We need a high-back swivel office chair with armrests and a headrest, for people who sit at a desk eight hours a day. Plan on 20,000 a year. Sitters weigh 50 to 120 kg, and all of them should be able to lean back and feel held. It lives in dry, heated, carpeted offices. We want black upholstery and a mirror-bright base, to go with our desks.

The seat should come down to 500 mm or lower and have at least 80 mm of height adjustment. The back should lean at least 20 degrees from upright without lifting people's feet: the front edge of the seat may rise 60 mm at most. It must hold upright and in at least one leaned-back position. The lower back needs support that gives a little when people shift. The height control has to work from the seat with no more than 50 N. Give the arms at least 60 mm of height adjustment and the headrest 50 mm, with 480 mm clear between the arm pads. The base, castors swung out, has to stay inside an 850 mm circle, and the chair should weigh under 30 kg so one person can carry it.

For strength, take 1.5 times the heaviest sitter with no lasting set, 667 N rearward on the upper back, and 750 N down or 400 N outward on one arm pad. Gaps that open and close as someone leans back must stay under 8 mm or over 25 mm where fingers reach, as in EN 1335. Our service people stock one family of gas columns and one castor, so fit those: DIN 4550 columns with 1:20 tapers, 50 mm at the base and 28 mm at the seat, and castors with 11 x 22 mm grip-ring stems.

The designer's answer:

**What the loads come to**

A 120 kg sitter is 1,180 N, so the proof load is 1,770 N. With some 250 N of chair, and the chair on the point of tipping, two castors carry it all: about 1,010 N each.

The back load acts 511 mm above the back's pivot, so the tilt mechanism must hold 667 × 0.511 = 341 N m. An outward push on a raised arm pad acts 340 mm above the arm's foot: 400 × 0.34 = 136 N m.

**A bright base that does not twist**

Five legs put the castor stems on a 330 mm radius. With the castors swung inward the support line is still 330 cos 36° − 20 = 247 mm from the column. Swung outward, the wheels reach a 762 mm circle.

A die-cast aluminium star is the rival. It saves the welding, but needs a large die and a casting sound enough to polish. I choose pressed S355 legs of 1.5 mm sheet, welded to a turned hub, polished and chromed. Thin sheet keeps the base to about 3 kg.

An open channel is not enough. The castor trails its stem by 20 mm, so a sideways castor twists the leg with 20 N m. Near the tip an open channel would see about 400 MPa in shear. A strip welded in below closes the section and brings that to about 16 MPa. In bending, 1,010 N at 322 mm on a section modulus of about 3,300 mm³ gives 100 MPa at the hub. A plated ABS cover hides the hub welds.

**Leaning back without lifting the feet**

If seat and back tilted as one, 25° about the seat's pivot would lift the front edge about 100 mm. Fixing the seat would keep the feet down, but the back would slide along the sitter's. So the two are linked. The back carrier turns on its own pivot, 50 mm behind the column, and a pin in it draws the rear of the seat down through two sliding bronze blocks. The seat turns 9.8° for the back's 25°, and its front edge rises about 42 mm.

The seat plate's nose pulls a bolt that squeezes one coil spring, 68 mm ahead of the seat's pivot. The wire is 9.5 mm, the outside 52 mm, with 5.5 working coils: 197 N/mm. A knob sets the preload between 4 and 11.9 mm. At the firm end, upright, the back feels 11.9 × 197 × 0.068 × 0.39 = 62 N m; at the soft end, 21 N m. A thrust bearing under the spring cup lets the knob turn under load, and the spring force goes into a steel nut, not through the plastic.

**Holding the back**

The lock works 84 mm from the back's pivot, so it sees 341 / 0.084 = 4.1 kN. A friction pack with four faces at a coefficient of 0.15 would need 6.8 kN of clamping, too much for a light hand lever. A 10 mm bolt shot into one of three holes needs none. Its overhang of 4.5 mm gives 186 MPa in bending, easy for tempered 42CrMo4. The holes are at 2°, 13.25° and 24.5°, inside both end stops, so the bolt can always find them.

**Seat height and its lever**

The 28 mm cone sits mostly below the mechanism's housing, whose floor lies 54 mm under the seat board. With a column 238 mm long when shut, the seat's middle is 447 mm up; a 100 mm stroke takes it to 547 mm. The lever's finger presses the valve button at 23.5 mm from its rod. If the valve needs 80 N, the hand needs 80 × 23.5 / 60 = 31 N at 60 mm.

**A back in separate cushions**

One tall cushion on one board cannot give at the waist alone. I split it into lumbar pad, upper back and headrest on a common spine, with the lumbar pad on four rubber mounts.

The spine is a PA6-GF30 moulding with two channel uprights. At the upper screws each takes about 150 N m; a channel 46 × 42 mm with 4 mm walls has a section modulus near 3,250 mm³, so 46 MPa. Steel sleeves keep the three M8 screws from crushing the nylon. The back plate, 10 mm steel, forks so that two of those screws lie in line with the uprights.

The headrest's stem slides 60 mm on the spine and is clamped by a knob.

**Arms that stay with the seat**

Arms on the back would tip 25° with it; on the seat they tip 9.8°. Each post is 20 × 40 × 2 mm steel tube, bent across its thin side by the outward load: 136 N m on about 1,400 mm³ is 97 MPa. The foot, at its elbow screw's hole, has 46 × 10² / 6 = 767 mm³ and sees 177 MPa. The 750 N down, on the pad's outer edge, bends the post less: 750 × 0.078 = 59 N m. A nylon sleeve slides on it and a steel latch drops over a pin every 12 mm, in seven positions. At the top setting 93 mm of post is still inside the sleeve. The foot is 10 mm plate on three steel spacers, so its screws clamp against the plywood and not the seat's plastic shell.

**Making 20,000 a year**

Legs, housing, stirrup, seat plate and carrier are stamped and folded, which asks for one thickness in each and inside bend radii no smaller than that thickness. Hub and cone socket are turned from thick tube. Pivot pins, castor sockets, tension bolt, nut, spring cup and spacers are cold headed, so they have simple forms. Back plate and arm feet are laser cut, then drilled and tapped.

Spine, stem, arm sleeves, elbow covers, arm trays, knob and paddles are moulded in PA6-GF30 with draft, and with ribs in the larger ones; cushion shells are polypropylene. Each cushion is 12 mm plywood with tee nuts, a moulded polyurethane foam, and a glued and stapled polyester cover.

Column, castors, bushes, thrust bearing, rubber mounts, clips and screws are bought.

**Putting it together**

1. Weld and plate the base, push in the castors, lay on the hub cover and stand the column in the hub.
2. Weld and coat the mechanism's steel. Fit bushes, lock bolt, carrier, finger, seat plate, tension bolt and link pins, then the lever rod and paddles. Spring, cup, bearing and knob go on from below, and a washer on the bolt's end makes the knob captive.
3. Build the cushions and arms. Screw shell, arms and mechanism under the seat, and lower it onto the column.
4. Screw the headrest to its stem and clamp that to the spine. Screw upper back and lumbar pad to the spine, and the spine to the back plate.

**Check against the brief**

Three changes called for below are not yet in the model that follows: the knob's wider range with its longer spring, the shorter rear of the seat, and the guard under its front. A fourth, the lower height lever, is missing too. All of them hold up its release.

- Lowest seat: met, 447 mm in the middle and under 465 mm at the raised sides (limit 500). Adjustment: met, 100 mm (at least 80).
- Lean: met, 25° (at least 20). Front edge: met, about 42 mm (limit 60). Locking: met, three positions; the "upright" one catches at 2°, once the sitter leans on the back.
- Height control: met by calculation, 31 N at 60 mm from the rod and 45 N at the pad's near end (limit 50), if the valve needs no more than 80 N. The column's maker has to confirm that.
- Arms: met, 72 mm (at least 60). Headrest: met, 60 mm (50). Between the pads: met, 548 mm at the lowest setting (480).
- Base circle: met, 762 mm (limit 850). Column and castor stem fits: met, 50 and 28 mm cones at 1:20 and 11 × 22 mm stems. The castor in stock: open, as its rating is not known; see the proof load below.
- Mass: met by estimate, 22 to 26 kg (limit 30); to be weighed.
- Sitters of 50 to 120 kg held in the lean: missed at both ends. I estimate that above about 100 kg the firmest setting does not fully balance the sitter, who rests on the stop or uses the lock. The full lean squeezes the spring 68 × sin 9.8° = 11.6 mm beyond its preload, to 15.6 mm at the softest setting and 23.5 mm at the firmest. That is 1 to 1.5 for sitters of 1 to 2.4, so below about 100 / 1.5 = 67 kg the softest setting is too firm to lean right back. The knob needs a wider range of preload and a longer spring, both worked out for 50 and 120 kg.
- Finger gaps: missed. Upright, the back plate is about 9 mm behind the seat's cushion and 16 mm behind its shell; reclined, it is about 27 mm from both. The seat's cushion, board and shell must end 20 mm further forward, which gives 9 + 20 = 29 mm upright and costs 20 mm of seat at the rear. The stop that ends the back's forward swing at upright has to be worked out together with the shorter seat. Under the front of the seat, between the plate that the spring pushes against and the seat's front strap above it, there is 18 mm upright and about 35 mm reclined. A guard must keep fingers out of this space; its own gaps to the moving steel have to be worked out, to stay under 8 mm through the whole lean. A plain plate across the front is not enough, as 10.5 mm stays open at each side between the seat plate and the housing. The height lever's rod and paddle lie 8.5 to 15 mm under the right arm's foot, which tilts over them; outside the mechanism both must be set lower, to stay over 25 mm clear of the foot and of the seat's shell.
- Proof load, back load and arm loads: the steel stresses worked above are below yield, 355 MPa for legs and feet and 235 for the posts, and the spine's 46 MPa is under half the strength of moist PA6-GF30. Seat board and tilt mechanism have still to be worked out for 1,770 N; welds, column, castors and complete chair are to be tested. On the point of tipping, a castor sees about twice the 50 kg usual for office castors; the rating of the one in stock has to be asked. The chair therefore takes one with the same stem whose maker allows a static load of at least 1,010 N, and if the one in stock is rated lower, the service people would have to stock the stronger one. The buyer would have to agree to that, so it stays open. The arms hold to the plywood alone, so that joint needs a fatigue test.
- Lumbar support: to be tested with sitters.
- Eight hours a day: not shown; the spine's creep has to be worked out, and the chair tested for wear and fatigue.
- Carpet: met, the castors' wheels are hard polyamide.
- Black upholstery and bright base: met, with black cloth and polished chrome.
- Cost: not costed.

design.py (build123d, millimetres) builds the pieces and their assembly, and ends with product, the parts list, where each made piece names the folder of its shop programs. Its other words: bodies: what moves as one, the first standing still; joins: how the copies of a body hold; joints: a tree, each at 0 in the pose drawn; after: joints that move first; holds_by: the pair that keeps a setting, or hand, or load; stops: copies that meet at the end of a range; loops: pins that close a linkage; followers: pushed along until they touch; springs: their two ends; order: each copy with the way it comes from, and how far; show: about six seconds of the product at work; comes_out: pulls right out; along: threaded on before the wire is fixed; seat: steadied by a rider; carries: the load of its use; yearly: how many are made in a year; spec: the ratings, loads, sizes and flows of such a product; turn: leaves its place by turning. Part 1 of 2:

FILE: design.py
"""High-back swivel office chair with a split back, a synchronised tilt and height-adjustable arms."""

import math
from collections import namedtuple
from functools import cache

from build123d import *


UP = (Align.CENTER, Align.CENTER, Align.MIN)
DOWN = (Align.CENTER, Align.CENTER, Align.MAX)

# Base
LEGS, BASE_R, BASE_TURN = 5, 330, -100
HUB_D, HUB_LOW, HUB_TOP, HUB_SUNK = 58, 115, 175, 12  # the gas lift's cone begins HUB_SUNK under the top
LEG_SLOPE = 13
LEG_T, LEG_BEND, LEG_LIP, DRAIN_D = 1.5, 3.5, 2, 6  # a channel, closed by a strip that is welded in LEG_LIP above its edges
LEG_ROOT_W, LEG_ROOT_LOW, LEG_TIP_LOW, LEG_TIP_TOP = 31, 118, 78, 102
LEG_APEX = LEG_TIP_TOP + BASE_R * math.tan(math.radians(LEG_SLOPE))  # where the legs' tops would meet
SOCKET_D, SOCKET_DOME, SOCKET_L = 20, 5, 41  # the dressed weld that blends it into the leg is left out
LEG_ROOT, LEG_TIP = Vector(28.3, LEG_ROOT_W / 2 - LEG_BEND - LEG_T), Vector(329.7, SOCKET_D / 2 - LEG_BEND - LEG_T)  # the ends of the web's edge
LEG_AT_HUB = math.sqrt((HUB_D / 2) ** 2 - (LEG_ROOT_W / 2 - LEG_T) ** 2)
LEG_AT_SOCKET = BASE_R - math.sqrt((SOCKET_D / 2) ** 2 - (SOCKET_D / 2 - LEG_T) ** 2) - 0.05
LEG_FLOOR_SLOPE = math.degrees(math.atan2(LEG_ROOT_LOW - LEG_TIP_LOW, LEG_AT_SOCKET - LEG_AT_HUB))
LEG_AT, LEG_FLOOR_AT = Pos(0, 0, LEG_APEX) * Rot(0, LEG_SLOPE, 0), Pos(LEG_AT_HUB, 0, LEG_ROOT_LOW + LEG_LIP) * Rot(0, LEG_FLOOR_SLOPE, 0)
COVER_R, COVER_REACH, COVER_WALL = 36, 49, 2
CASTOR_STEM_D, CASTOR_STEM_L, SOCKET_BORE, SOCKET_LEAD = 11, 22, 11.1, 0.8  # grip-ring castor stem 11 x 22
CASTOR_H, CASTOR_TRAIL, CASTOR_W, WHEEL_D, WHEEL_W = 63, 20, 52, 60, 11
CASTOR_HEADINGS = (15, 50, 125, -25, 5)

# Gas lift, DIN 4550: 50 mm tube and 28 mm cylinder, both cones 1:20
LIFT_D, LIFT_ROD, TAPER = 50, 28, 1 / 20
LIFT_TUBE, LIFT_FOOT, LIFT_HEAD, LIFT_SHUT, LIFT_STROKE = 190, 65, 40, 238, 100  # the seat is 447 to 547 high
LIFT_BUTTON_D, LIFT_BUTTON_H, LIFT_BUTTON_EDGE, LIFT_OPEN, LIFT_PRESS = 9, 5, 1, 3, 3.5  # pressed so far, the valve is open, then home
LIFT_Z, HUB_MOUTH = HUB_TOP - HUB_SUNK - LIFT_FOOT, LIFT_D + TAPER * HUB_SUNK

# Tilt mechanism
MECH_Z, MECH_H, SHEET, BEND = 379, 54, 3, 3
HOUSING_W, CARRIER_W, PLATE_W, HOUSING_FRONT = 66, 75, 93, -62  # the floor ends over 25 from the knob's rim, which rises in a recline
SEAT_PIVOT, BACK_PIVOT, LINK, HANGER, LEVER, LOCK = (-44, 34), (50, 20), (111, 26), (-112, 37.5), (-20, 19), (-25, -18)
PIN_D, PIN_HOLE, PIN_HEAD_D, PIN_HEAD_H, PIN_END = 11.9, 12, 18, 3.5, 4.8  # hardened pins; they sit dry in the cheeks, and turn in bushes
PIN_GROOVE, GROOVE_W, GROOVE_AT = 10, 1.25, 1.85  # DIN 6799 10
BUSH_D, BUSH_L, BUSH_FLANGE, BUSH_T, TUBE_D, SIDE_PLAY = 14, 15, 20, 1, 18, 0.5  # flanged plain bush 12 x 14 x 15
SEAT_TUBE, CARRIER_TUBE = (width - 2 * (SHEET + SIDE_PLAY + BUSH_T) for width in (PLATE_W, CARRIER_W))
BLOCK, BLOCK_L, BLOCK_SLIDE = 18, (PLATE_W - CARRIER_W) / 2 - SIDE_PLAY, 4  # the link's slide blocks
RECLINE, LOCKS = 25, (2, 13.25, 24.5)  # inside the stops; the first also lies beyond the linkage's play, which the back's weight takes up
CARRIER_TOP, CARRIER_LOW, CARRIER_KEEL, CARRIER_WEB, LINK_EYE = 20, -44, -59, 149, 12  # the web begins at CARRIER_WEB and stays over 25 under the seat's shell, clear of fingers
CONE_D, CONE_NECK, CONE_LOW, CONE_SUNK, CONE_TOP = 36, 32, -38, 5, 5  # the gas lift's cone begins CONE_SUNK inside the socket
STIRRUP_H, STIRRUP_FRONT, STIRRUP_REAR = 35, -40, 28
CONE_MOUTH, CYLINDER_TOP = LIFT_ROD + TAPER * CONE_SUNK, CONE_LOW + CONE_SUNK + LIFT_HEAD
LIFT_OUT = MECH_Z + CYLINDER_TOP - LIFT_Z - LIFT_SHUT  # how far the seat is raised
ROD_D, TIP_D, ROD_PLAY, ROD_END, ROD_CHAMFER, ROD_GROOVE, ROD_GROOVE_W = 10, 8, 0.2, -215, 0.8, 8, 1.05  # DIN 6799 8
ROD_TIP, ROD_SHOULDER, ROD_CLIP = HOUSING_W / 2, HOUSING_W / 2 - SHEET - SIDE_PLAY, SHEET - HOUSING_W / 2
FINGER_X, FINGER_W, PADDLE_X, LEVER_HUB, CROSS_PIN, CROSS_HOLE = 0, 16, -205, 17, 3, 3.2
FINGER_GAP = 2  # over the gas button; the cone seats up to 1.2 higher or lower
FINGER_NOSE = CYLINDER_TOP + LIFT_BUTTON_H + FINGER_GAP - LEVER[1]
LOCK_HOLE, LOCK_TRAVEL, LOCK_TURN, GUIDE_X, GUIDE_PIN, GUIDE_PIN_L, GUIDE_SLOT = 10.3, 7, 20, -12, 4, 24, 5  # outside the bolt the spring pin is up to 4.6 across
LOCK_SPRING_D, LOCK_WIRE, LOCK_COILS, LOCK_FREE = 13, 1, 5, 30  # 16 N drawn out, 8 N locked
LOCK_FITTED = GUIDE_X - GUIDE_PIN / 2 - ROD_CLIP
THICK, STRAP_W, STRAP_X, STRAP_YS = 6, 36, 80, (-155, 125)  # plate for the seat straps and the spring seat
MECH_HOLES = [(x, y) for x in (-STRAP_X, STRAP_X) for y in STRAP_YS]
KNOB_D, KNOB_LOW, KNOB_H, KNOB_WALL, KNOB_GROOVES = 60, -78, 43, 2.5, 6
SPRING_SEAT_Z, SPRING_SEAT_L, SPIGOT_D, CAP_L, CAP_T = 24, 72, 32.4, 40, 3  # the cap and the cup both have a spigot in the spring
TILT_SPRING_D, TILT_WIRE, TILT_COILS, TILT_FREE = 52, 9.5, 5.5, 103.5  # 197 N/mm: 39 N m at the back upright and 97 reclined, 9 more for each turn of the knob
TENSION_D, TENSION_PITCH, TURNS_SOFT, TURNS_FIRM = 12, 1.75, 2, 2.5  # M12; softest, the spring is still pressed 4; firmest and reclined, it is 9 from solid
BOLT_HEAD_D, BOLT_HEAD_H, BOLT_EYE, BOLT_SHANK, BOLT_END, STOP_WASHER_T, STOP_SCREW_L = 22, 21, 12.2, 16, -69, 2, 10
NUT_AF, NUT_H, NUT_NECK_D, NUT_NECK_H, NUT_Z = 19, 10, 17, 3, BOLT_END + TURNS_SOFT * TENSION_PITCH
THRUST_D, THRUST_H, THRUST_Z = 26, 9, NUT_Z + NUT_H + NUT_NECK_H  # thrust ball bearing 51101
CUP_T, CUP_BORE, CUP_SEAT, CUP_HOLE, CUP_Z = 3, 27, 4, 12.6, KNOB_LOW + KNOB_WALL + 0.5
CUP_H, TILT_FITTED = THRUST_Z + THRUST_H + CUP_T - CUP_Z, SPRING_SEAT_Z - CUP_Z - CUP_T
BOLT_SHOULDER = CUP_Z + CUP_H + TURNS_FIRM * TENSION_PITCH

# Arms; heights are along the post from its foot, or along the sleeve from its mouth
ARM_X, ARM_Y, ARM_LEAN, FOOT_T, FOOT_HOLE_D = 294, 10, 3, 10, 7
FOOT_HOLES, SPACER_D = [(-82, -48), (-82, 48), (-214, 0)], 20
ELBOW_SCREW_X, ELBOW_LOW, ELBOW_TOP = -28, -22, 11
ELBOW_STEP = [(-99, -FOOT_T), (-24, -FOOT_T), (-14, ELBOW_TOP), (-99, ELBOW_TOP)]  # cut away inside the collar
POST_W, POST_D, POST_WALL, POST_R, POST_L = 20, 40, 2, 4, 190
SLEEVE_Z, SLEEVE_L, SLEEVE_WALL, SLEEVE_PLAY, FLANGE_T, ARM_SCREW_Y = 73, 226, 3, 0.3, 4, 52
SLEEVE_ROWS = [(0, 27, 48), (190, 30.6, 51.6), (203, 31.5, 55), (214, 33.5, 65), (SLEEVE_L - FLANGE_T, 37, 84)]  # height, width, depth
LATCH_PIVOT, LATCH_T, LATCH_SWING, LATCH_BACK, LATCH_FRONT, LATCH_PIN, LOCK_PIN, LOCK_PIN_Z = 175, 3, 2.8, 9, -8, 6, 5, 83
NOTCH_PITCH, NOTCH_PLAY, NOTCHES_UP, NOTCHES_DOWN = 12, 0.4, 2, 4
BUTTON_UP, BUTTON_W, BUTTON_H, BUTTON_L, NOSE_H = 34, 9, 14, 33, 8
LATCH_SPRING_D, LATCH_WIRE, LATCH_COILS, LATCH_FREE, CRADLE_Y = 7, 0.7, 7, 23.5, 25  # in line with the button: 10 N at rest, 13 N pressed
LATCH_FITTED = CRADLE_Y - LATCH_BACK
TRAY_H, TRAY_WALL, PAD_OUT = 17, 2.5, 14
PAD = [(0, -127, 300), (43, -123, 14), (48, 0, 900), (43, 123, 14), (0, 127, 300)]

# Back; places are (x, up the back), depths are forward from the rear of the cushions' boards
BACK_Y, BACK_Z, BACK_LEAN = 186, 400, 6
LUMBAR_V, UPPER_V, HEAD_V, HEAD_FORWARD = 225, 513, 790, 8
SPINE_FRONT, SPINE_DEPTH, SPINE_WALL, SPINE_EDGE, UPRIGHT_X, WINDOW_X, WINDOW_TOP = -23, 42, 4, 7, 80, 57, 470
SPINE = [(48, -68, 25), (103, 10, 90), (103, 665, 60)]
WINDOW = [(0, 60, 75), (WINDOW_X, 86, 30), (WINDOW_X, WINDOW_TOP, 50)]
SPINE_BOLTS, LEDGE_V = [(-UPRIGHT_X, 60), (UPRIGHT_X, 60), (0, -44)], 32
BACK_PLATE = [(44, -68, 10), (44, -30, 20), (96, 62, 12), (78, 78, 12), (40, LEDGE_V, 20)]  # a fork that reaches the uprights
LIMITER_D, LIMITER_BORE, LIMITER_HEAD_D, LIMITER_HEAD_H = 12, 8.6, 20, 3  # steel sleeves round the spine's screws
BOSS_FLOOR, WELL_R, HOLE_R = 4.5, {6: 6, 8: LIMITER_HEAD_D / 2 + 0.5}, {6: 3.3, 8: LIMITER_D / 2 - 0.04}  # for an M6 screw, or an M8 in its sleeve
STEM_W, STEM_LOW, STEM_TOP, STEM_REAR, STEM_DEPTH, STEM_WALL = 84, 520, 842, -38, 18, 3
CLAMP_V, HEAD_TRAVEL = 548, 60

# Cushions. half: the right half of the outline, corners (x, y, radius); full: 2 is an ellipse in section, 12 nearly square;
# high: thickness in the middle; dish: rise toward the sides; arch: drop toward both ends; fall: further drop toward the front
Cushion = namedtuple("Cushion", "half full high dish arch fall holes staples pilots", defaults=[()])
ARM_HOLES = [(s * (ARM_X + x), ARM_Y + y) for s in (-1, 1) for x, y in FOOT_HOLES]
SEAT = Cushion([(0, -334, 600), (246, -245, 50), (264, -60, 900), (246, 195, 55)], 14, 64, 14, -4, 16,
               MECH_HOLES + ARM_HOLES, 84, [(s * x, y) for s in (-1, 1) for x, y in ((70, -245), (200, -140), (155, 130))])
LUMBAR = Cushion([(0, -107, 2000), (247, -99, 66), (264, -5, 155), (233, 106, 52)], 10, 62, 16, 24, 0,
                 [(x, y) for x in (-UPRIGHT_X, UPRIGHT_X) for y in (-42, 42)], 60)
UPPER = Cushion([(0, -179, 3000), (240, -175, 55), (262, 30, 600), (257, 140, 68), (0, 201, 800)], 14, 48, 24, 4, 0,
                [(x, y) for x in (-UPRIGHT_X, UPRIGHT_X) for y in (-90, 90)], 72)
HEAD = Cushion([(0, -93, 2000), (168, -87, 38), (170, -5, 280), (152, 70, 38), (0, 102, 450)], 9, 52, 10, 12, 0,
               [(x, y) for x in (-24, 24) for y in (-30, 30)], 40)
SEAT_SHELL = [(0, -330, 460), (232, -238, 70), (254, -60, 800), (237, 186, 48)]
SEAT_OPENING = [(98, -177, 12), (98, -133, 12), (52, -133, 6), (52, 103, 6), (98, 103, 12), (98, 147, 12)]  # round the mechanism
RIM_POINTS = 72
BOARD_T, CLOTH, BELLY, TEE_NUT_HOLE, PILOT_HOLE = 12, 1, 17, 8, 3.5
BOARD_IN, STAPLE_IN, HEM_IN, SHELL_IN = 12, 22, 34, 9  # from the outline; the staples are 20 apart
SHELL_WALL, SHELL_DEPTH, SEAT_SHELL_DEPTH, POCKET_D, POCKET_FLOOR = 2.5, 16, 8, 23, 3


def turned(point, about, degrees):
    """A (y, z) place of the mechanism after it has reclined about a pivot."""
    v = Vector(point[0] - about[0], point[1] - about[1]).rotate(Axis.Z, -degrees)
    return about[0] + v.X, about[1] + v.Y


def seat_tilt(recline):
    """The seat's angle when the back has turned so far: the link's blocks run in level slots of the seat plate."""
    y, z = (a - b for a, b in zip(turned(LINK, BACK_PIVOT, recline), SEAT_PIVOT))
    return math.degrees(math.atan2(-z, y) - math.asin((SEAT_PIVOT[1] - LINK[1]) / math.hypot(y, z)))


def lever_turn():
    """The lever's angle when its finger has pressed the gas button home."""
    y, z = LIFT_BUTTON_D / 2 - LIFT_BUTTON_EDGE - LEVER[0], FINGER_NOSE - FINGER_GAP - LIFT_PRESS
    return math.degrees(math.atan2(-z, y) + math.asin(FINGER_NOSE / math.hypot(y, z)))


SEAT_TILT, LEVER_TURN = seat_tilt(RECLINE), lever_turn()
MECH_AT = Pos(0, 0, MECH_Z)
SEAT_AT = Pos(0, 0, MECH_Z + MECH_H)
BACK_AT = Pos(0, BACK_Y, BACK_Z) * Rot(90 - BACK_LEAN, 0, 0)
LUMBAR_AT, UPPER_AT, HEAD_AT = (BACK_AT * Pos(0, v, w) for v, w in ((LUMBAR_V, 0), (UPPER_V, 0), (HEAD_V, HEAD_FORWARD)))
PAD_AT = Pos(-20, 0, 0.5) * Rot(0, -ARM_LEAN, 0) * Pos(20 + PAD_OUT, 0, TRAY_H)  # the tray's level rim, from the sleeve's top


# Shapes that several pieces share

def outline(corners):
    """A face from corners (x, y) or (x, y, radius)."""
    with BuildSketch() as sketch:
        Polygon(*[c[:2] for c in corners], align=None)
        for x, y, *radius in corners:
            if radius:
                fillet(sketch.vertices().sort_by_distance((x, y, 0))[0], radius[0])
    return sketch.face()


def mirrored(half, inset=0):
    """The face of which half is the right side, drawn in by inset all round."""
    face = outline(half + [(-x, *rest) for x, *rest in reversed(half) if x])
    return Face(face.outer_wire().offset_2d(-inset)) if inset else face


def dome(face, full, high, dish=0, arch=0, fall=0, belly=0, grow=0):
    """A pillow on z = 0, as wide as face at the height belly and tucked in below it; grow makes it thicker all round."""
    box = face.bounding_box()
    middle, half = box.center(), box.size / 2
    rim = [face.outer_wire() @ (k / RIM_POINTS) - middle for k in range(RIM_POINTS)]

    def level(out, z, scale=1, rise=0):
        points = []
        for p in rim:
            u, v = scale * p.X / half.X, scale * p.Y / half.Y
            top = high + grow + dish * u * u - arch * v * v - fall * min(v, 0) ** 2
            points.append((middle.X + u * (half.X + out), middle.Y + v * (half.Y + out), z + (top - z) * rise))
        return Wire(Edge.make_spline(points, periodic=True, parameters=list(range(len(rim) + 1))))

    levels = [level(grow, belly, s, math.sqrt(1 - s ** full)) for s in (math.cos(math.radians(a)) for a in range(0, 90, 6))]
    with BuildPart() as pillow:
        add(Solid.make_loft(levels + [level(grow, high + grow, 0.01)]))
        if belly:
            add(Solid.make_loft([level(0.4 * (grow - belly), -grow), level(0.9 * grow - 0.11 * belly, 0.46 * belly - 0.4 * grow), levels[0]]))
    return pillow.part


def corner(radius, thickness):
    """The section of a 90 degree bend about the origin, in the first quadrant."""
    with BuildSketch() as sketch:
        Circle(radius + thickness)
        Circle(radius, mode=Mode.SUBTRACT)
        Rectangle(2 * (radius + thickness), 2 * (radius + thickness), align=Align.MIN, mode=Mode.INTERSECT)
    return sketch.face()


def channel(width, z, way, y0, y1):
    """The web and both bends of a pressed channel along y, its outside at z; way 1: open upward, -1: downward."""
    with BuildPart() as web:
        with BuildSketch(Plane.XZ.offset(-y1)):
            with Locations((0, z + way * 20)):
                RectangleRounded(width, 40, BEND + SHEET)
                RectangleRounded(width - 2 * SHEET, 40 - 2 * SHEET, BEND, mode=Mode.SUBTRACT)
            with Locations((0, z)):
                Rectangle(width, 2 * (BEND + SHEET), mode=Mode.INTERSECT)
        extrude(amount=y1 - y0)
    return web.part


def cheeks(width):
    """The planes from which a channel's two walls are extruded by SHEET."""
    return Plane.YZ.offset(-width / 2), Plane.YZ.offset(width / 2 - SHEET)


def ring(outer, bore, length):
    with BuildPart() as tube:
        Cylinder(outer / 2, length, align=UP)
        Cylinder(bore / 2, length, align=UP, mode=Mode.SUBTRACT)
    return tube.part


def ribs(lines, root, height, thickness):
    """Moulded ribs along (from, to) lines, standing on z = root, with half a degree of draft."""
    solids = []
    for a, b in lines:
        run = Vector(b) - Vector(a)
        plane = Plane((Vector(a) + Vector(b)) / 2 + (0, 0, root), run, (0, 0, height))
        solids.append(Solid.extrude_taper(Face.make_rect(run.length, thickness, plane), (0, 0, height), 0.6))
    return solids


# Base

def make_hub():
    bore, length = HUB_MOUTH / 2, HUB_TOP - HUB_LOW
    with BuildPart() as hub:
        with BuildSketch(Plane.XZ):  # the cone of the gas lift's tube, 50 mm, 1:20
            Polygon((bore - TAPER * length / 2, 0), (HUB_D / 2, 0), (HUB_D / 2, length), (bore, length), align=None)
        revolve(axis=Axis.Z)
    return hub.part


def make_leg():
    """A tapering channel along x, the top of its web on z = 0; it stands at LEG_SLOPE."""
    outer, root, tip = LEG_BEND + LEG_T, LEG_ROOT, LEG_TIP
    along = (tip - root).normalized()
    across = Vector(-along.Y, along.X)
    wall = [(LEG_AT.inverse() * Pos(r, 0, z)).position for r, z in ((LEG_AT_SOCKET, LEG_TIP_TOP - 7), (LEG_AT_SOCKET, LEG_TIP_LOW), (LEG_AT_HUB, LEG_ROOT_LOW), (LEG_AT_HUB, HUB_TOP - 13))]
    with BuildPart() as leg:
        with BuildSketch(Plane(root - (0, 0, outer), across, along)):
            add(corner(LEG_BEND, LEG_T))
        extrude(amount=(tip - root).length)
        with BuildSketch(Plane(root + across * outer, along, -across)):
            Polygon((0, -outer), ((tip - root).length, -outer), *[(p.X - root.X, p.Z) for p in wall], align=None)
        extrude(amount=LEG_T)
        mirror(about=Plane.XZ)
        with BuildSketch():  # its ends are notched to the hub and the socket
            add(outline([(root.X, root.Y), (32.1, 0, 27), (root.X, -root.Y), (tip.X, -tip.Y), (327, 0, 10), (tip.X, tip.Y)]))
        extrude(amount=-LEG_T)
    return leg.part


def make_leg_floor():
    # it closes the leg against the castor's twist, and is notched to the hub and the socket; two holes drain the plating baths
    slant = math.cos(math.radians(LEG_FLOOR_SLOPE))
    hub, socket = -LEG_AT_HUB / slant, (BASE_R - LEG_AT_HUB) / slant

    def edge(x):
        share = ((LEG_AT.inverse() * LEG_FLOOR_AT * Pos(x, 0)).position.X - LEG_ROOT.X) / (LEG_TIP - LEG_ROOT).X
        return x, (LEG_ROOT + (LEG_TIP - LEG_ROOT) * share).Y + LEG_BEND - 0.05

    side = [edge(1), edge(socket - 7)]
    with BuildPart() as floor:
        with BuildSketch():
            add(outline(side + [(x, -y) for x, y in reversed(side)]))
            for x, d in ((hub, HUB_D + 0.7), (socket, SOCKET_D + 0.7), (16, DRAIN_D), (socket - 20, DRAIN_D)):
                with Locations((x, 0)):
                    Circle(d / 2, mode=Mode.SUBTRACT)
        extrude(amount=LEG_T)
    return floor.part


def make_castor_socket():
    with BuildPart() as socket:
        Cylinder(SOCKET_D / 2, SOCKET_L, align=UP)
        fillet(socket.edges().sort_by(Axis.Z)[-1], SOCKET_DOME)
        fillet(socket.edges().sort_by(Axis.Z)[0], 0.5)
        Cylinder(SOCKET_BORE / 2, CASTOR_STEM_L + 1, align=UP, mode=Mode.SUBTRACT)  # castor stem 11 x 22
        Cone(SOCKET_BORE / 2 + SOCKET_LEAD, SOCKET_BORE / 2, 2 * SOCKET_LEAD, align=UP, mode=Mode.SUBTRACT)  # leads the grip ring in
    return socket.part

def hub_cover_body(inset, reach):
    """A drum with five saddles that lie over the legs; inset COVER_WALL gives the room in it."""
    top, half = HUB_TOP + COVER_WALL - inset, LEG_ROOT_W / 2 + 0.3 + COVER_WALL - inset
    start, down = 20, Vector(1, 0, -math.tan(math.radians(LEG_SLOPE)))
    crest, radius = LEG_APEX + start * down.Z + 0.5 + COVER_WALL - inset, LEG_BEND + LEG_T + COVER_WALL - inset
    with BuildPart() as saddle:
        with BuildSketch(Plane.YZ.offset(start)):
            add(mirrored([(half + 1, crest - 70), (half, crest, radius)]))
        extrude(amount=40, dir=down)
    with BuildPart() as body:
        with Locations((0, 0, LEG_ROOT_LOW)):
            Cone(COVER_R + 1 - inset, COVER_R - inset, top - LEG_ROOT_LOW, align=UP)
        fillet(body.edges().sort_by(Axis.Z)[-1], 6 - inset)
        with PolarLocations(0, LEGS):
            add(saddle.part)
        with Locations((0, 0, LEG_ROOT_LOW)):
            Cone(reach + 1.5, reach, 70, align=UP, mode=Mode.INTERSECT)
    return body.part


def make_hub_cover():
    with BuildPart() as cover:
        add(hub_cover_body(0, COVER_REACH))
        add(hub_cover_body(COVER_WALL, COVER_REACH + 3), mode=Mode.SUBTRACT)
        Cylinder(LIFT_D / 2 + 0.3, 2 * HUB_TOP, align=UP, mode=Mode.SUBTRACT)
    return cover.part

def make_castor_stem():
    with BuildPart() as stem:
        Cylinder(CASTOR_STEM_D / 2, CASTOR_STEM_L, align=UP)
        chamfer(stem.edges().sort_by(Axis.Z)[-1], 1)
        with Locations((0, 0, CASTOR_STEM_L - 6)):
            Cylinder(SOCKET_BORE / 2 + 0.03, 4)  # the sprung grip ring, squeezed into the socket
        Cylinder(8, 1.5, align=DOWN)
        Cylinder(4, 26, align=DOWN)
    return stem.part


def make_castor_body():
    with BuildPart() as body:
        with Locations(Location((CASTOR_TRAIL, 0, WHEEL_D / 2 - CASTOR_H), (90, 0, 0))):
            Cylinder(WHEEL_D / 2 - 1.5, CASTOR_W - 2 * WHEEL_W - 1)
            fillet(body.edges().filter_by(GeomType.CIRCLE), 1.5)
            Cylinder(3, CASTOR_W - 8)  # axle
        with Locations((0, 0, -1.7)):
            Cylinder(SOCKET_D / 2, 32, align=DOWN)
        Cylinder(4.1, 26, align=DOWN, mode=Mode.SUBTRACT)
    return body.part


def make_castor_wheel():
    with BuildPart() as wheel:
        with BuildSketch(Plane.XZ):  # a plain, slightly domed disc inside a narrow tread
            r = WHEEL_D / 2
            add(outline([(3.1, 0), (r, 0, 1.5), (r, WHEEL_W - 2, 1.5), (r - 2.5, WHEEL_W - 2), (r - 3, WHEEL_W - 0.8, 1), (10, WHEEL_W, 60),
                         (0, WHEEL_W), (0, WHEEL_W - 3.8), (3.1, WHEEL_W - 3.8)]))
        revolve(axis=Axis.Z)
    return wheel.part


def make_lift_tube():
    r, foot, guide = LIFT_D / 2, (LIFT_D - TAPER * LIFT_FOOT) / 2, LIFT_ROD / 2 + 0.05
    with BuildPart() as tube:
        with BuildSketch(Plane.XZ):
            Polygon((5.05, 4), (foot - 1.8, 4), (foot - 1.8, 0), (foot, 0), (r, LIFT_FOOT), (r, LIFT_TUBE - 1), (r - 1, LIFT_TUBE), (guide, LIFT_TUBE), (guide, LIFT_TUBE - 65),
                    (foot - 1.8, LIFT_TUBE - 65), (foot - 1.8, 8), (5.05, 8), align=None)
        revolve(axis=Axis.Z)
    return tube.part


def make_lift_rod():
    """The piston rod, which stands on its thrust bearing, is kept by a clip under the tube's floor, and turns with the cylinder."""
    with BuildPart() as rod:
        with BuildSketch(Plane.XZ):
            piston = LIFT_ROD / 2 - 2.45
            Polygon((0, 1), (9, 1), (9, 3.9), (5, 3.9), (5, 8), (13, 8), (13, 18), (5, 18), (5, 135), (piston, 135), (piston, 150), (0, 150), align=None)
        revolve(axis=Axis.Z)
    return rod.part


def make_lift_cylinder():
    """Its top is at z = 0."""
    r, bore, floor = LIFT_ROD / 2, LIFT_BUTTON_D / 2 + 0.1, -8 - LIFT_PRESS
    with BuildPart() as cylinder:
        with BuildSketch(Plane.XZ):
            Polygon((r - 2.4, 35 - LIFT_SHUT), (5.05, 35 - LIFT_SHUT), (5.05, 18 - LIFT_SHUT), (r, 18 - LIFT_SHUT), (r, -LIFT_HEAD), (r - TAPER * LIFT_HEAD / 2, 0), (bore, 0), (bore, floor), (0, floor),
                    (0, -LIFT_HEAD - 5), (r - 2.4, -LIFT_HEAD - 5), align=None)
        revolve(axis=Axis.Z)
    return cylinder.part


def make_lift_button():
    with BuildPart() as button:
        with Locations((0, 0, -8)):
            Cylinder(LIFT_BUTTON_D / 2, 8 + LIFT_BUTTON_H, align=UP)
        chamfer(button.edges().sort_by(Axis.Z)[-1], LIFT_BUTTON_EDGE)
    return button.part


# Tilt mechanism

def make_housing():
    """Its walls reach forward to carry the spring seat; their sloping rear stops the seat plate when reclined."""
    front, low, nose, top = HANGER[0] - SPRING_SEAT_L / 2, BEND + SHEET, SPRING_SEAT_Z + THICK, MECH_H - SHEET - 3
    stop = [turned((y, MECH_H - SHEET), SEAT_PIVOT, SEAT_TILT) for y in (89, 8)]
    with BuildPart() as housing:
        add(channel(HOUSING_W, 0, 1, HOUSING_FRONT, stop[0][0]))
        for plane, rod in zip(cheeks(HOUSING_W), (ROD_D, TIP_D)):
            with BuildSketch(plane):
                add(outline([(front, nose - 12, 3), (HANGER[0], low + 2, 10), (HOUSING_FRONT - 8, low, 10), (stop[0][0], low), (*stop[0], 3), (*stop[1], 10),
                             (-34, top, 10), (-60, top, 10), (-100, nose, 10), (front, nose, 3)]))
                with Locations(SEAT_PIVOT, BACK_PIVOT):
                    Circle(TUBE_D / 2 + 0.1, mode=Mode.SUBTRACT)
                with Locations(LEVER):
                    Circle((rod + ROD_PLAY) / 2, mode=Mode.SUBTRACT)
            extrude(amount=SHEET)
        Cylinder(CONE_D / 2 + 0.1, SHEET, align=UP, mode=Mode.SUBTRACT)
    return housing.part


def make_seat_tube():
    return ring(TUBE_D, BUSH_D, SEAT_TUBE)


def make_carrier_tube():
    return ring(TUBE_D, BUSH_D, CARRIER_TUBE)


def make_spring_seat():
    with BuildPart() as seat:
        with BuildSketch():
            RectangleRounded(HOUSING_W - 2 * SHEET - 0.1, SPRING_SEAT_L, 3)
            Circle(SPIGOT_D / 2, mode=Mode.SUBTRACT)
        extrude(amount=THICK)
    return seat.part


def make_stirrup():
    """It braces the cone socket and guides the lock bolt, whose pin runs in the L of its floor: along it to lock, across it to stay free."""
    low, top, half = BEND + SHEET - STIRRUP_H, BEND + SHEET - math.sqrt((BEND + SHEET) ** 2 - BEND ** 2), GUIDE_SLOT / 2  # the walls end on the housing's bends
    turn, (y, z) = math.radians(LOCK_TURN), LOCK
    ledge = GUIDE_X + GUIDE_PIN / 2
    near, far, rest = ledge - GUIDE_SLOT, ledge + LOCK_TRAVEL, y - (z + STIRRUP_H) * math.tan(turn) - GUIDE_PIN / 2 / math.cos(turn)
    with BuildPart() as stirrup:
        add(channel(HOUSING_W, -STIRRUP_H, 1, STIRRUP_FRONT, STIRRUP_REAR))
        with BuildSketch(*cheeks(HOUSING_W)):
            add(outline([(STIRRUP_FRONT, low), (STIRRUP_REAR, low), (STIRRUP_REAR, top, 1.5), (STIRRUP_FRONT, top, 1.5)]))
            with Locations(LOCK):
                Circle((ROD_D + ROD_PLAY) / 2, mode=Mode.SUBTRACT)
        extrude(amount=SHEET)
        with BuildSketch(Plane.XY.offset(-STIRRUP_H)):
            Circle(CONE_NECK / 2 + 0.1)
            add(outline([(near, rest, 1.5), (ledge, rest, 1.5), (ledge, y - half, 1), (far, y - half, 1.5), (far, y + half, 1.5), (near, y + half, 1.5)]))
        extrude(amount=SHEET, mode=Mode.SUBTRACT)
    return stirrup.part


def make_cone_socket():
    bore, shoulder = CONE_MOUTH / 2, SHEET - STIRRUP_H
    with BuildPart() as socket:
        with BuildSketch(Plane.XZ):  # the cone of the gas lift's cylinder, 28 mm, 1:20
            Polygon((bore, CONE_LOW), (CONE_NECK / 2, CONE_LOW), (CONE_NECK / 2, shoulder), (CONE_D / 2, shoulder), (CONE_D / 2, CONE_TOP),
                    (bore - TAPER * (CONE_TOP - CONE_LOW) / 2, CONE_TOP), align=None)
        revolve(axis=Axis.Z)
    return socket.part


def make_seat_plate():
    """Its cheeks run on under the seat straps; the lever rod passes them in slots, and is pinned and clipped through the window."""
    front, rear, top = STRAP_YS[0] - STRAP_W / 2, STRAP_YS[1] + STRAP_W / 2, MECH_H - BEND - SHEET
    with BuildPart() as plate:
        add(channel(PLATE_W, MECH_H, -1, HANGER[0] + 18, rear - STRAP_W - 4))
        with BuildSketch(Plane.XY.offset(MECH_H)):
            with Locations(((ROD_CLIP + FINGER_X) / 2 + 3, LEVER[0])):
                RectangleRounded(42, 20, 4)
        extrude(amount=-SHEET, mode=Mode.SUBTRACT)
        with BuildSketch(*cheeks(PLATE_W)):
            add(outline([(front, top, 1.5), (front, 33, 6), (-125, 18, 20), (-45, 5, 20), (rear, 5, 14), (rear, top, 1.5)]))
            with Locations(SEAT_PIVOT, HANGER):
                Circle(PIN_HOLE / 2, mode=Mode.SUBTRACT)
            with Locations(LINK):
                RectangleRounded(BLOCK + BLOCK_SLIDE, BLOCK + 0.15, 1.5, mode=Mode.SUBTRACT)
            SlotArc(Edge.make_line(LEVER, turned(LEVER, SEAT_PIVOT, -SEAT_TILT)), ROD_D + 3, mode=Mode.SUBTRACT)
        extrude(amount=SHEET)
    return plate.part


def make_link_block():
    """Oil-soaked bronze; it turns on the link's pin and slides on the flat of the seat plate's slot."""
    with BuildPart() as block:
        with BuildSketch():
            RectangleRounded(BLOCK, BLOCK, 1.5)
            Circle(PIN_HOLE / 2, mode=Mode.SUBTRACT)
        extrude(amount=BLOCK_L)
    return block.part


def make_seat_strap():
    with BuildPart() as strap:
        with BuildSketch():
            RectangleRounded(2 * STRAP_X + 28, STRAP_W, 10)
            with GridLocations(2 * STRAP_X, 0, 2, 1):
                Circle(3.5, mode=Mode.SUBTRACT)
        extrude(amount=THICK)
    return strap.part


def make_back_carrier():
    """Its cheeks step down behind the link. The deeper one reaches forward past the stirrup, where the lock bolt enters one of its three holes."""
    top, low, crest = CARRIER_TOP - BEND - SHEET, CARRIER_LOW, LINK[1] + LINK_EYE
    brink = LINK[0] + LINK_EYE * math.tan(math.radians(45 / 2))  # the step falls at 45 degrees from an eye round the link's pin
    neck = brink + crest - top
    face = MECH_AT.inverse() * BACK_AT * Pos(0, 0, SPINE_FRONT + FOOT_T)
    end = lambda z: face.position.Y + (z - face.position.Z) * math.tan(math.radians(BACK_LEAN))
    rear, brow = [(end(low), low, 3), (end(top), top), (neck, top, 20), (brink, crest, LINK_EYE), (80, crest, 20)], (BACK_PIVOT[0] - 14, 30)
    noses = [(*brow, 11), (brow[0], -6, 11), (neck, low, 60)], [(*brow, 20), (-37.5, -15, 10), (-25, -43, 40), (-2, CARRIER_KEEL, 12), (50, low, 40), (CARRIER_WEB, CARRIER_KEEL, 60)]
    with BuildPart() as carrier:
        add(channel(CARRIER_W, CARRIER_TOP, -1, CARRIER_WEB, end(top)))
        for plane, nose in zip(cheeks(CARRIER_W), noses):
            with BuildSketch(plane):
                add(outline(rear + nose))
                with Locations(BACK_PIVOT, LINK):
                    Circle(PIN_HOLE / 2, mode=Mode.SUBTRACT)
                with Locations(*[turned(LOCK, BACK_PIVOT, -angle) for angle in LOCKS]):
                    Circle(LOCK_HOLE / 2, mode=Mode.SUBTRACT)
            extrude(amount=SHEET)
    return carrier.part


def make_back_plate():
    with BuildPart() as plate:
        with BuildSketch():
            add(mirrored(BACK_PLATE))
            with Locations((0, -20)):  # under the carrier's web
                RectangleRounded(44, 22, 10, mode=Mode.SUBTRACT)
            with Locations(*SPINE_BOLTS):
                Circle(4, mode=Mode.SUBTRACT)  # M8
        extrude(amount=FOOT_T)
    return plate.part


def pivot_pin(grip):
    """The head bears on z = 0; the groove takes a DIN 6799 clip."""
    with BuildPart() as pin:
        Cylinder(PIN_D / 2, grip + PIN_END, align=DOWN)
        chamfer(pin.edges().sort_by(Axis.Z)[0], 0.8)
        Cylinder(PIN_HEAD_D / 2, PIN_HEAD_H, align=UP)
        fillet(pin.edges().sort_by(Axis.Z)[-1], 1)
        with Locations((0, 0, -grip - GROOVE_AT)):
            add(ring(PIN_HEAD_D, PIN_GROOVE, GROOVE_W), mode=Mode.SUBTRACT)
    return pin.part


def make_seat_pin():
    return pivot_pin(PLATE_W)


def make_carrier_pin():
    return pivot_pin(CARRIER_W)


def make_tilt_spring():
    return ring(TILT_SPRING_D, TILT_SPRING_D - 2 * TILT_WIRE, TILT_FITTED)


def make_spring_cap():
    """Pressed into the spring seat from above: it centres the spring, guides the bolt, and cushions the hanger pin in a saddle when the back is upright."""
    r, guide, flange = SPIGOT_D / 2, BOLT_SHANK / 2 + 0.4, CAP_T + 0.5
    with BuildPart() as cap:
        with BuildSketch(Plane.XZ):
            add(outline([(guide, -CAP_L), (r - 0.5, -CAP_L, 3), (r + 0.045, -THICK), (r + 0.045, 0), (25, 0), (25, flange), (r - 2.5, flange, 1),
                         (r - 3.1, CAP_T - CAP_L, 1), (guide + 0.1, CAP_T - CAP_L)]))
        revolve(axis=Axis.Z)
        with Locations((0, 0, HANGER[1] - SPRING_SEAT_Z - THICK)):
            Cylinder(PIN_D / 2, HOUSING_W, rotation=(0, 90, 0), mode=Mode.SUBTRACT)
    return cap.part


def make_spring_cup():
    """The spring stands on its flange; the upper ring of the 51101 thrust bearing sits under its lid, and the lower ring runs clear."""
    r, bore, hole, lid = SPIGOT_D / 2, CUP_BORE / 2, CUP_HOLE / 2, CUP_H - CUP_T
    with BuildPart() as cup:
        with BuildSketch(Plane.XZ):
            add(outline([(bore, 0, 1), (TILT_SPRING_D / 2, 0, 0.5), (TILT_SPRING_D / 2, CUP_T, 0.5), (r, CUP_T, 0.8), (r, CUP_H, 2), (hole, CUP_H), (hole, lid),
                         (THRUST_D / 2, lid), (THRUST_D / 2, lid - CUP_SEAT), (bore, lid - CUP_SEAT - 1)]))
        revolve(axis=Axis.Z)
    return cup.part


def make_tension_bolt():
    """It hangs on the hanger pin, at z = 0. Its shoulder ends the knob's travel one way, a washer screwed to its end the other."""
    end, shoulder, head, r = BOLT_END - HANGER[1], BOLT_SHOULDER - HANGER[1], BOLT_HEAD_H / 2, BOLT_HEAD_D / 2
    with BuildPart() as bolt:
        with BuildSketch(Plane.XZ):
            add(outline([(0, end), (TENSION_D / 2, end), (TENSION_D / 2, shoulder), (BOLT_SHANK / 2, shoulder), (BOLT_SHANK / 2, -head, 1), (r, -head, 1), (r, head, 2), (0, head)]))
        revolve(axis=Axis.Z)
        Cylinder(BOLT_EYE / 2, 2 * BOLT_HEAD_D, rotation=(0, 90, 0), mode=Mode.SUBTRACT)
        with Locations((0, 0, end)):
            Cylinder(2.5, STOP_SCREW_L + 1, align=UP, mode=Mode.SUBTRACT)  # M5
            Cylinder(2.1, STOP_SCREW_L + 4, align=UP, mode=Mode.SUBTRACT)
    return bolt.part


def make_tension_nut():
    """Its neck passes through the knob and bears on the thrust bearing, so that the knob is captive and carries no spring load."""
    with BuildPart() as nut:
        add(hexagon(NUT_AF, NUT_H, TENSION_D))
        add(ring(NUT_NECK_D, TENSION_D, NUT_H + NUT_NECK_H))
    return nut.part


def make_tension_knob():
    """A grooved cup round the spring; the nut's neck is pressed into its boss from below, and the hexagon takes the torque."""
    r, seat, boss_r, neck = KNOB_D / 2, NUT_Z + NUT_H - KNOB_LOW, CUP_BORE / 2 - 0.4, NUT_NECK_D / 2 - 0.045
    with BuildPart() as knob:
        with BuildSketch(Plane.XZ):
            add(outline([(neck, seat), (0, seat), (0, 0), (r - 0.7, 0, 3), (r, KNOB_H), (r - KNOB_WALL, KNOB_H), (r - KNOB_WALL - 0.6, KNOB_WALL, 0.8), (boss_r, KNOB_WALL, 0.8),
                         (boss_r - 0.3, seat + KNOB_WALL, 1.5), (neck, seat + KNOB_WALL)]))
        revolve(axis=Axis.Z)
        with BuildSketch(Plane.XY.offset(seat).reverse()):
            RegularPolygon(NUT_AF / 2 + 0.05, 6, major_radius=False)
        extrude(amount=seat, taper=-0.55, mode=Mode.SUBTRACT)
        with PolarLocations(r, KNOB_GROOVES, 90):
            Cone(1.4, 0.8, KNOB_H, align=UP, mode=Mode.SUBTRACT)
    return knob.part


def make_lever_rod():
    """The height lever, along z, which is the product's x. Its shoulder and its clip keep it between the housing's walls."""
    with BuildPart() as rod:
        with Locations((0, 0, ROD_END)):
            Cylinder(ROD_D / 2, ROD_SHOULDER - ROD_END, align=UP)
            Cylinder(TIP_D / 2, ROD_TIP - ROD_END, align=UP)
        ends = rod.edges().filter_by(GeomType.CIRCLE).sort_by(Axis.Z)
        chamfer([ends[0], ends[-1]], ROD_CHAMFER)
        with Locations((0, 0, ROD_CLIP)):
            add(ring(ROD_D + 1, ROD_GROOVE, ROD_GROOVE_W), mode=Mode.SUBTRACT)
        with Locations(*[Location((0, 0, z), (0, 90, 0)) for z in (FINGER_X, PADDLE_X)]):
            Cylinder(CROSS_PIN / 2, 2 * ROD_D, mode=Mode.SUBTRACT)
    return rod.part


def make_lock_bolt():
    """Pulled out, its paddle drops and keeps it free. With the paddle lifted, its spring shoots it into the carrier's next hole."""
    with BuildPart() as bolt:
        with Locations((0, 0, ROD_END)):
            Cylinder(ROD_D / 2, ROD_TIP - ROD_END, align=UP)
        chamfer(bolt.edges().filter_by(GeomType.CIRCLE), ROD_CHAMFER)
        for z, d in ((GUIDE_X, GUIDE_PIN), (PADDLE_X, CROSS_PIN)):
            with Locations((0, 0, z)):
                Cylinder(d / 2, 2 * ROD_D, rotation=(0, 90, 0), mode=Mode.SUBTRACT)
    return bolt.part


def make_lock_spring():
    return ring(LOCK_SPRING_D, LOCK_SPRING_D - 2 * LOCK_WIRE, LOCK_FITTED)


def make_lever_finger():
    """Its nose lies over the gas lift's button; its heel rests on the housing's floor."""
    heel = SHEET - LEVER[1]
    with BuildPart() as finger:
        with BuildSketch(Plane.XY.offset(-FINGER_W / 2)):
            add(outline([(0, FINGER_NOSE), (26, FINGER_NOSE, 1), (26, FINGER_NOSE + 3.5, 1), (0, FINGER_NOSE + 6.2)]))
        extrude(amount=FINGER_W, taper=0.6)
        with BuildSketch(Plane.XY.offset(-FINGER_W / 2)):
            add(outline([(-1, -6), (-6, -3), (-16, heel, 1), (-10, heel, 1)]))
        extrude(amount=FINGER_W, taper=0.6)
        Cone(LEVER_HUB / 2 + 0.3, LEVER_HUB / 2, FINGER_W)
        Cone(ROD_D / 2 + 0.25, ROD_D / 2 + 0.08, FINGER_W, mode=Mode.SUBTRACT)
        Cylinder(CROSS_HOLE / 2, 2 * LEVER_HUB, rotation=(90, 0, 0), mode=Mode.SUBTRACT)
    return finger.part


def make_lever_paddle():
    end = ROD_END - PADDLE_X
    with BuildPart() as paddle:
        with BuildSketch():
            add(outline([(end - 3, 0), (-30, -42, 25), (-24, -82, 16), (22, -82, 16), (12, 0)]))
        extrude(amount=2.4, both=True, taper=3)
        with Locations(Location((end - 3, 0, 0), (0, 90, 0))):
            Cylinder(LEVER_HUB / 2, 27, align=UP)
        with Locations(Location((end - 0.5, 0, 0), (0, 90, 0))):
            Cone(ROD_D / 2 + 0.08, ROD_D / 2 + 0.38, 30, align=UP, mode=Mode.SUBTRACT)
        Cylinder(CROSS_HOLE / 2, 2 * LEVER_HUB, mode=Mode.SUBTRACT)
    return paddle.part


# Cushions: the rear of the board is z = 0

@cache
def pillow(name, grow):
    c = CUSHIONS[name]
    return dome(mirrored(c.half, CLOTH), c.full, c.high - CLOTH, c.dish, c.arch, c.fall, BELLY, grow)

def board(name):
    c = CUSHIONS[name]
    with BuildPart() as part:
        with BuildSketch():
            add(mirrored(c.half, BOARD_IN))
            with Locations(*c.holes):
                Circle(TEE_NUT_HOLE / 2, mode=Mode.SUBTRACT)
            for place in c.pilots:
                with Locations(place):
                    Circle(PILOT_HOLE / 2, mode=Mode.SUBTRACT)
        extrude(amount=BOARD_T)
    return part.part


def foam(name):
    """It laps round the board's edge, and is relieved over the tee nuts."""
    c = CUSHIONS[name]
    with BuildPart() as part:
        add(pillow(name, 0))
        for z, play in ((0, 0.5), (BOARD_T, 0.1)):
            with BuildSketch(Plane.XY.offset(z)):
                add(mirrored(c.half, BOARD_IN - play))
        loft(ruled=True, mode=Mode.SUBTRACT)
        with Locations(*[(x, y, BOARD_T) for x, y in c.holes]):
            Cone(12, 10.5, 3, align=UP, mode=Mode.SUBTRACT)
    return part.part


def cover(name):
    """Cloth drawn over the foam, with a hem behind the board."""
    with BuildPart() as part:
        add(pillow(name, CLOTH))
        add(pillow(name, 0), mode=Mode.SUBTRACT)
        with BuildSketch():
            add(mirrored(CUSHIONS[name].half, HEM_IN))
        extrude(amount=2 * CLOTH, both=True, mode=Mode.SUBTRACT)
    return part.part


def back_shell(name):
    # a shallow dome behind the cushion: its rim lies on the hem, and the floors of its pockets on the board
    c = CUSHIONS[name]
    face, high, r = mirrored(c.half, SHELL_IN), SHELL_DEPTH - CLOTH, POCKET_D / 2
    with BuildPart() as part:
        add(dome(face, 12, high))
        add(dome(face, 12, high, grow=-SHELL_WALL), mode=Mode.SUBTRACT)
        with Locations(*[(x, y, -CLOTH) for x, y in c.holes]):
            Cone(r + SHELL_WALL - 0.2, r + SHELL_WALL + 0.3, high, align=UP)
            Cylinder(3.3, 10, mode=Mode.SUBTRACT)
        with Locations(*[(x, y, POCKET_FLOOR - CLOTH) for x, y in c.holes]):
            Cone(r, r + 0.6, high, align=UP, mode=Mode.SUBTRACT)
    return part.part

def make_seat_shell():
    """A pan on its own screws; the mechanism and the arms' spacers pass through it and bear on the board."""
    floor, depth = SHELL_WALL - SEAT_SHELL_DEPTH, SEAT_SHELL_DEPTH - CLOTH
    lines = [((s * x, -225), (s * x, 150)) for s in (-1, 1) for x in (125, 180)] + [((s * 54, y), (s * 215, y)) for s in (-1, 1) for y in (-100, 85)]
    with BuildPart() as shell:
        for inset, mode in ((0, Mode.ADD), (SHELL_WALL, Mode.SUBTRACT)):
            with BuildPart(mode=mode) as pan:
                with BuildSketch(Plane.XY.offset(-CLOTH).reverse()):
                    add(mirrored(SEAT_SHELL, inset).mirror(Plane.XZ))
                extrude(amount=depth - inset, taper=3)
                fillet(pan.edges().group_by(Axis.Z)[0], 4 - inset)
                with BuildSketch(Plane.XY.offset(-SEAT_SHELL_DEPTH)):
                    add(mirrored(SEAT_OPENING, -inset))
                extrude(amount=depth, taper=2, mode=Mode.SUBTRACT)
        add(ribs(lines + [((-215, -200), (215, -200))], floor, -floor, 1.6))
        with Locations(*[(x, y, floor) for x, y in SEAT.pilots]):
            Cone(5.2, 5, -floor, align=UP)
            Cone(2.6, 2.8, 2 * SEAT_SHELL_DEPTH, mode=Mode.SUBTRACT)
        with Locations(*[(x, y, -SEAT_SHELL_DEPTH) for x, y in ARM_HOLES]):
            Cone(SPACER_D / 2 + 0.3, SPACER_D / 2 + 0.4, SHELL_WALL, align=UP, mode=Mode.SUBTRACT)
    return shell.part


CUSHIONS = {"Seat": SEAT, "Lumbar": LUMBAR, "Upper back": UPPER, "Headrest": HEAD}


def make_seat_board(): return board("Seat")
def make_seat_foam(): return foam("Seat")
def make_seat_cover(): return cover("Seat")
def make_lumbar_board(): return board("Lumbar")
def make_lumbar_foam(): return foam("Lumbar")
def make_lumbar_cover(): return cover("Lumbar")
def make_lumbar_shell(): return back_shell("Lumbar")
def make_upper_back_board(): return board("Upper back")
def make_upper_back_foam(): return foam("Upper back")
def make_upper_back_cover(): return cover("Upper back")
def make_upper_back_shell(): return back_shell("Upper back")
def make_headrest_board(): return board("Headrest")
def make_headrest_foam(): return foam("Headrest")
def make_headrest_cover(): return cover("Headrest")
def make_headrest_shell(): return back_shell("Headrest")


# Back

SPINE_REAR = SPINE_FRONT - SPINE_DEPTH
SPINE_BOSSES = ([(x, y, SPINE_FRONT, 8) for x, y in SPINE_BOLTS] + [(x, LUMBAR_V + y, SPINE_FRONT, 6) for x, y in LUMBAR.holes]
                + [(x, UPPER_V + y, -POCKET_FLOOR, 6) for x, y in UPPER.holes])  # place, top, screw
STEM_BOSSES = [(x, HEAD_V + y, HEAD_FORWARD - POCKET_FLOOR, 6) for x, y in HEAD.holes]


def boss(x, y, top, screw, rear):
    """A hollow boss from a rear face up to top, and the well and hole in it through which its screw is driven."""
    well, length = WELL_R[screw], top - rear
    with BuildPart() as outside:
        with Locations((x, y, top)):
            Cone(well + 3.3 + length / 55, well + 3.3, length, align=DOWN)
    with BuildPart() as inside:
        with Locations((x, y, top - BOSS_FLOOR)):
            Cone(well + length / 55, well, length, align=DOWN)
            Cylinder(HOLE_R[screw], BOSS_FLOOR, align=UP)
    return outside.part, inside.part


def spine_body(wall):
    """The frame with its window; wall gives the room in it, which is open to the front."""
    with BuildPart() as body:
        with BuildSketch(Plane.XY.offset(SPINE_FRONT).reverse()):
            add(mirrored(SPINE, wall).mirror(Plane.XZ))
        extrude(amount=SPINE_DEPTH - wall, taper=1)
        with BuildSketch(Plane.XY.offset(SPINE_REAR)):
            add(mirrored(WINDOW, -wall))
        extrude(amount=SPINE_DEPTH, taper=1, mode=Mode.SUBTRACT)
        fillet(body.edges().group_by(Axis.Z)[0], SPINE_EDGE - wall)
    return body.part


def spine_recess():
    """The room in front of the curved web, which lies sunk between the uprights."""
    with BuildPart() as recess:
        with BuildSketch(Plane.XY.offset(SPINE_REAR + SPINE_EDGE + 1)):
            add(mirrored([(WINDOW_X + 0.5, LEDGE_V + 8), (WINDOW_X + 0.5, 98), (WINDOW_X - 3, 130)]))
        extrude(amount=SPINE_DEPTH, taper=-0.6)
    return recess.part


def make_spine():
    # two channel uprights joined by a curved web
    floor, rail, top, slot_v = SPINE_REAR + SPINE_WALL - 1, STEM_W / 2 + 1.8, SPINE[-1][1], CLAMP_V + HEAD_TRAVEL / 2
    (_, high), (_, low), inner, ledge = *SPINE_BOLTS[1:], WINDOW_X + SPINE_WALL / 2, LEDGE_V + 1.6
    cross = (-6, ledge, *{y for _, y, _, _ in SPINE_BOSSES[3:]}, 345, STEM_LOW - 22)
    lines = [((-110, v), (110, v)) for v in cross] + [((-26, low), (26, low))] + [((s * inner, high), (s * 110, high)) for s in (-1, 1)]
    lines += [((s * x, u), (s * x, v)) for s in (-1, 1) for x, u, v in ((26, -70, ledge), (inner, -60, 110), (UPRIGHT_X, ledge, LUMBAR_V - 42), (26, 455, top))]
    bosses = [boss(*b, SPINE_REAR) for b in SPINE_BOSSES]
    with BuildPart() as room:
        add(spine_body(SPINE_WALL))
        add(ribs(lines, floor, SPINE_FRONT - floor, 3.2), mode=Mode.SUBTRACT)
    with BuildPart() as spine:
        add(spine_body(0))
        add([room.part, spine_recess()], mode=Mode.SUBTRACT)
        with BuildSketch(Plane.XY.offset(STEM_REAR)):  # the bed of the headrest's stem
            add(mirrored([(rail, STEM_LOW - 5), (rail, top + 5)]))
        extrude(amount=SPINE_DEPTH, mode=Mode.SUBTRACT)
        add(ribs([((x, STEM_LOW - 22), (x, top - 3)) for x in (-rail, rail)], floor, SPINE_FRONT - floor, 3.4))
        with BuildSketch(Plane.XY.offset(floor)):
            with Locations((0, slot_v)):
                SlotOverall(HEAD_TRAVEL + 16, 16, rotation=90)
        extrude(amount=STEM_REAR - floor, taper=0.6)
        with BuildSketch(Plane.XY.offset(SPINE_REAR)):
            with Locations((0, slot_v)):
                SlotOverall(HEAD_TRAVEL + 8.8, 8.8, rotation=90)
        extrude(amount=STEM_REAR - SPINE_REAR, taper=0.6, mode=Mode.SUBTRACT)
        add(ribs([((-12, ledge), (12, ledge))], SPINE_FRONT - 10, 10 + FOOT_T - 1, 2.7))  # it hangs by this ledge in the back plate's fork while the screws go in
        add([b[0] for b in bosses])
        add([b[1] for b in bosses], mode=Mode.SUBTRACT)
    return spine.part


def make_spine_sleeve():
    # pressed into a boss of the spine; the screw clamps it to the back plate
    with BuildPart() as sleeve:
        add(ring(LIMITER_HEAD_D, LIMITER_BORE, LIMITER_HEAD_H))
        with Locations((0, 0, -BOSS_FLOOR)):
            add(ring(LIMITER_D, LIMITER_BORE, BOSS_FLOOR))
    return sleeve.part


def make_headrest_stem():
    half, front = [(STEM_W / 2, STEM_LOW, 12), (STEM_W / 2, STEM_TOP, 20)], STEM_REAR + STEM_DEPTH
    floor, bosses = STEM_REAR + STEM_WALL, [boss(*b, STEM_REAR) for b in STEM_BOSSES]
    with BuildPart() as stem:
        for inset, mode in ((0, Mode.ADD), (STEM_WALL, Mode.SUBTRACT)):
            with BuildPart(mode=mode) as tray:
                with BuildSketch(Plane.XY.offset(front).reverse()):
                    add(mirrored(half, inset).mirror(Plane.XZ))
                extrude(amount=STEM_DEPTH - inset, taper=1)
                fillet(tray.edges().group_by(Axis.Z)[0], 4 - inset)
        lines = [((x, STEM_LOW + 2), (x, STEM_BOSSES[1][1])) for x in (STEM_BOSSES[0][0], STEM_BOSSES[-1][0])]
        add(ribs(lines + [((2 - STEM_W / 2, v), (STEM_W / 2 - 2, v)) for v in (CLAMP_V, 610, 670, HEAD_V)], floor, front - floor, 2.4))
        with Locations((0, CLAMP_V, floor), *[(x, y, floor) for x, y, _, _ in STEM_BOSSES]):
            Cone(10.5, 10.2, front - floor, align=UP)
        add([b[0] for b in bosses])
        add([b[1] for b in bosses], mode=Mode.SUBTRACT)
        with Locations((0, CLAMP_V, floor)):
            Cylinder(4.2, 2 * BOSS_FLOOR, mode=Mode.SUBTRACT)
        with BuildSketch(Plane.XY.offset(front).reverse()):  # holds the head of the ISO 4017 M8 clamp bolt
            with Locations((0, -CLAMP_V)):
                RegularPolygon(6.6, 6, major_radius=False)
        extrude(amount=STEM_DEPTH - BOSS_FLOOR, taper=0.6, mode=Mode.SUBTRACT)
    return stem.part


# Arms

def make_arm_foot():
    # a plate under the seat; its top is z = 0, with the post on the origin
    with BuildPart() as foot:
        with BuildSketch():
            for half, mode in (([(14, 26, 10), (-45, 26, 20), (-66, 61, 12), (-96, 61, 12), (-226, 12, 10)], Mode.ADD), ([(-62, 12, 8), (-102, 39, 8), (-196, 7, 6)], Mode.SUBTRACT)):
                add(outline(half + [(x, -y, r) for x, y, r in reversed(half)]), mode=mode)
            with Locations(*FOOT_HOLES):
                Circle(FOOT_HOLE_D / 2, mode=Mode.SUBTRACT)
            with Locations((ELBOW_SCREW_X, 0)):
                Circle(3, mode=Mode.SUBTRACT)  # M6
        extrude(amount=-FOOT_T)
    return foot.part


def make_arm_spacer():
    # steel between the foot and the board
    return ring(SPACER_D, FOOT_HOLE_D, SEAT_SHELL_DEPTH)
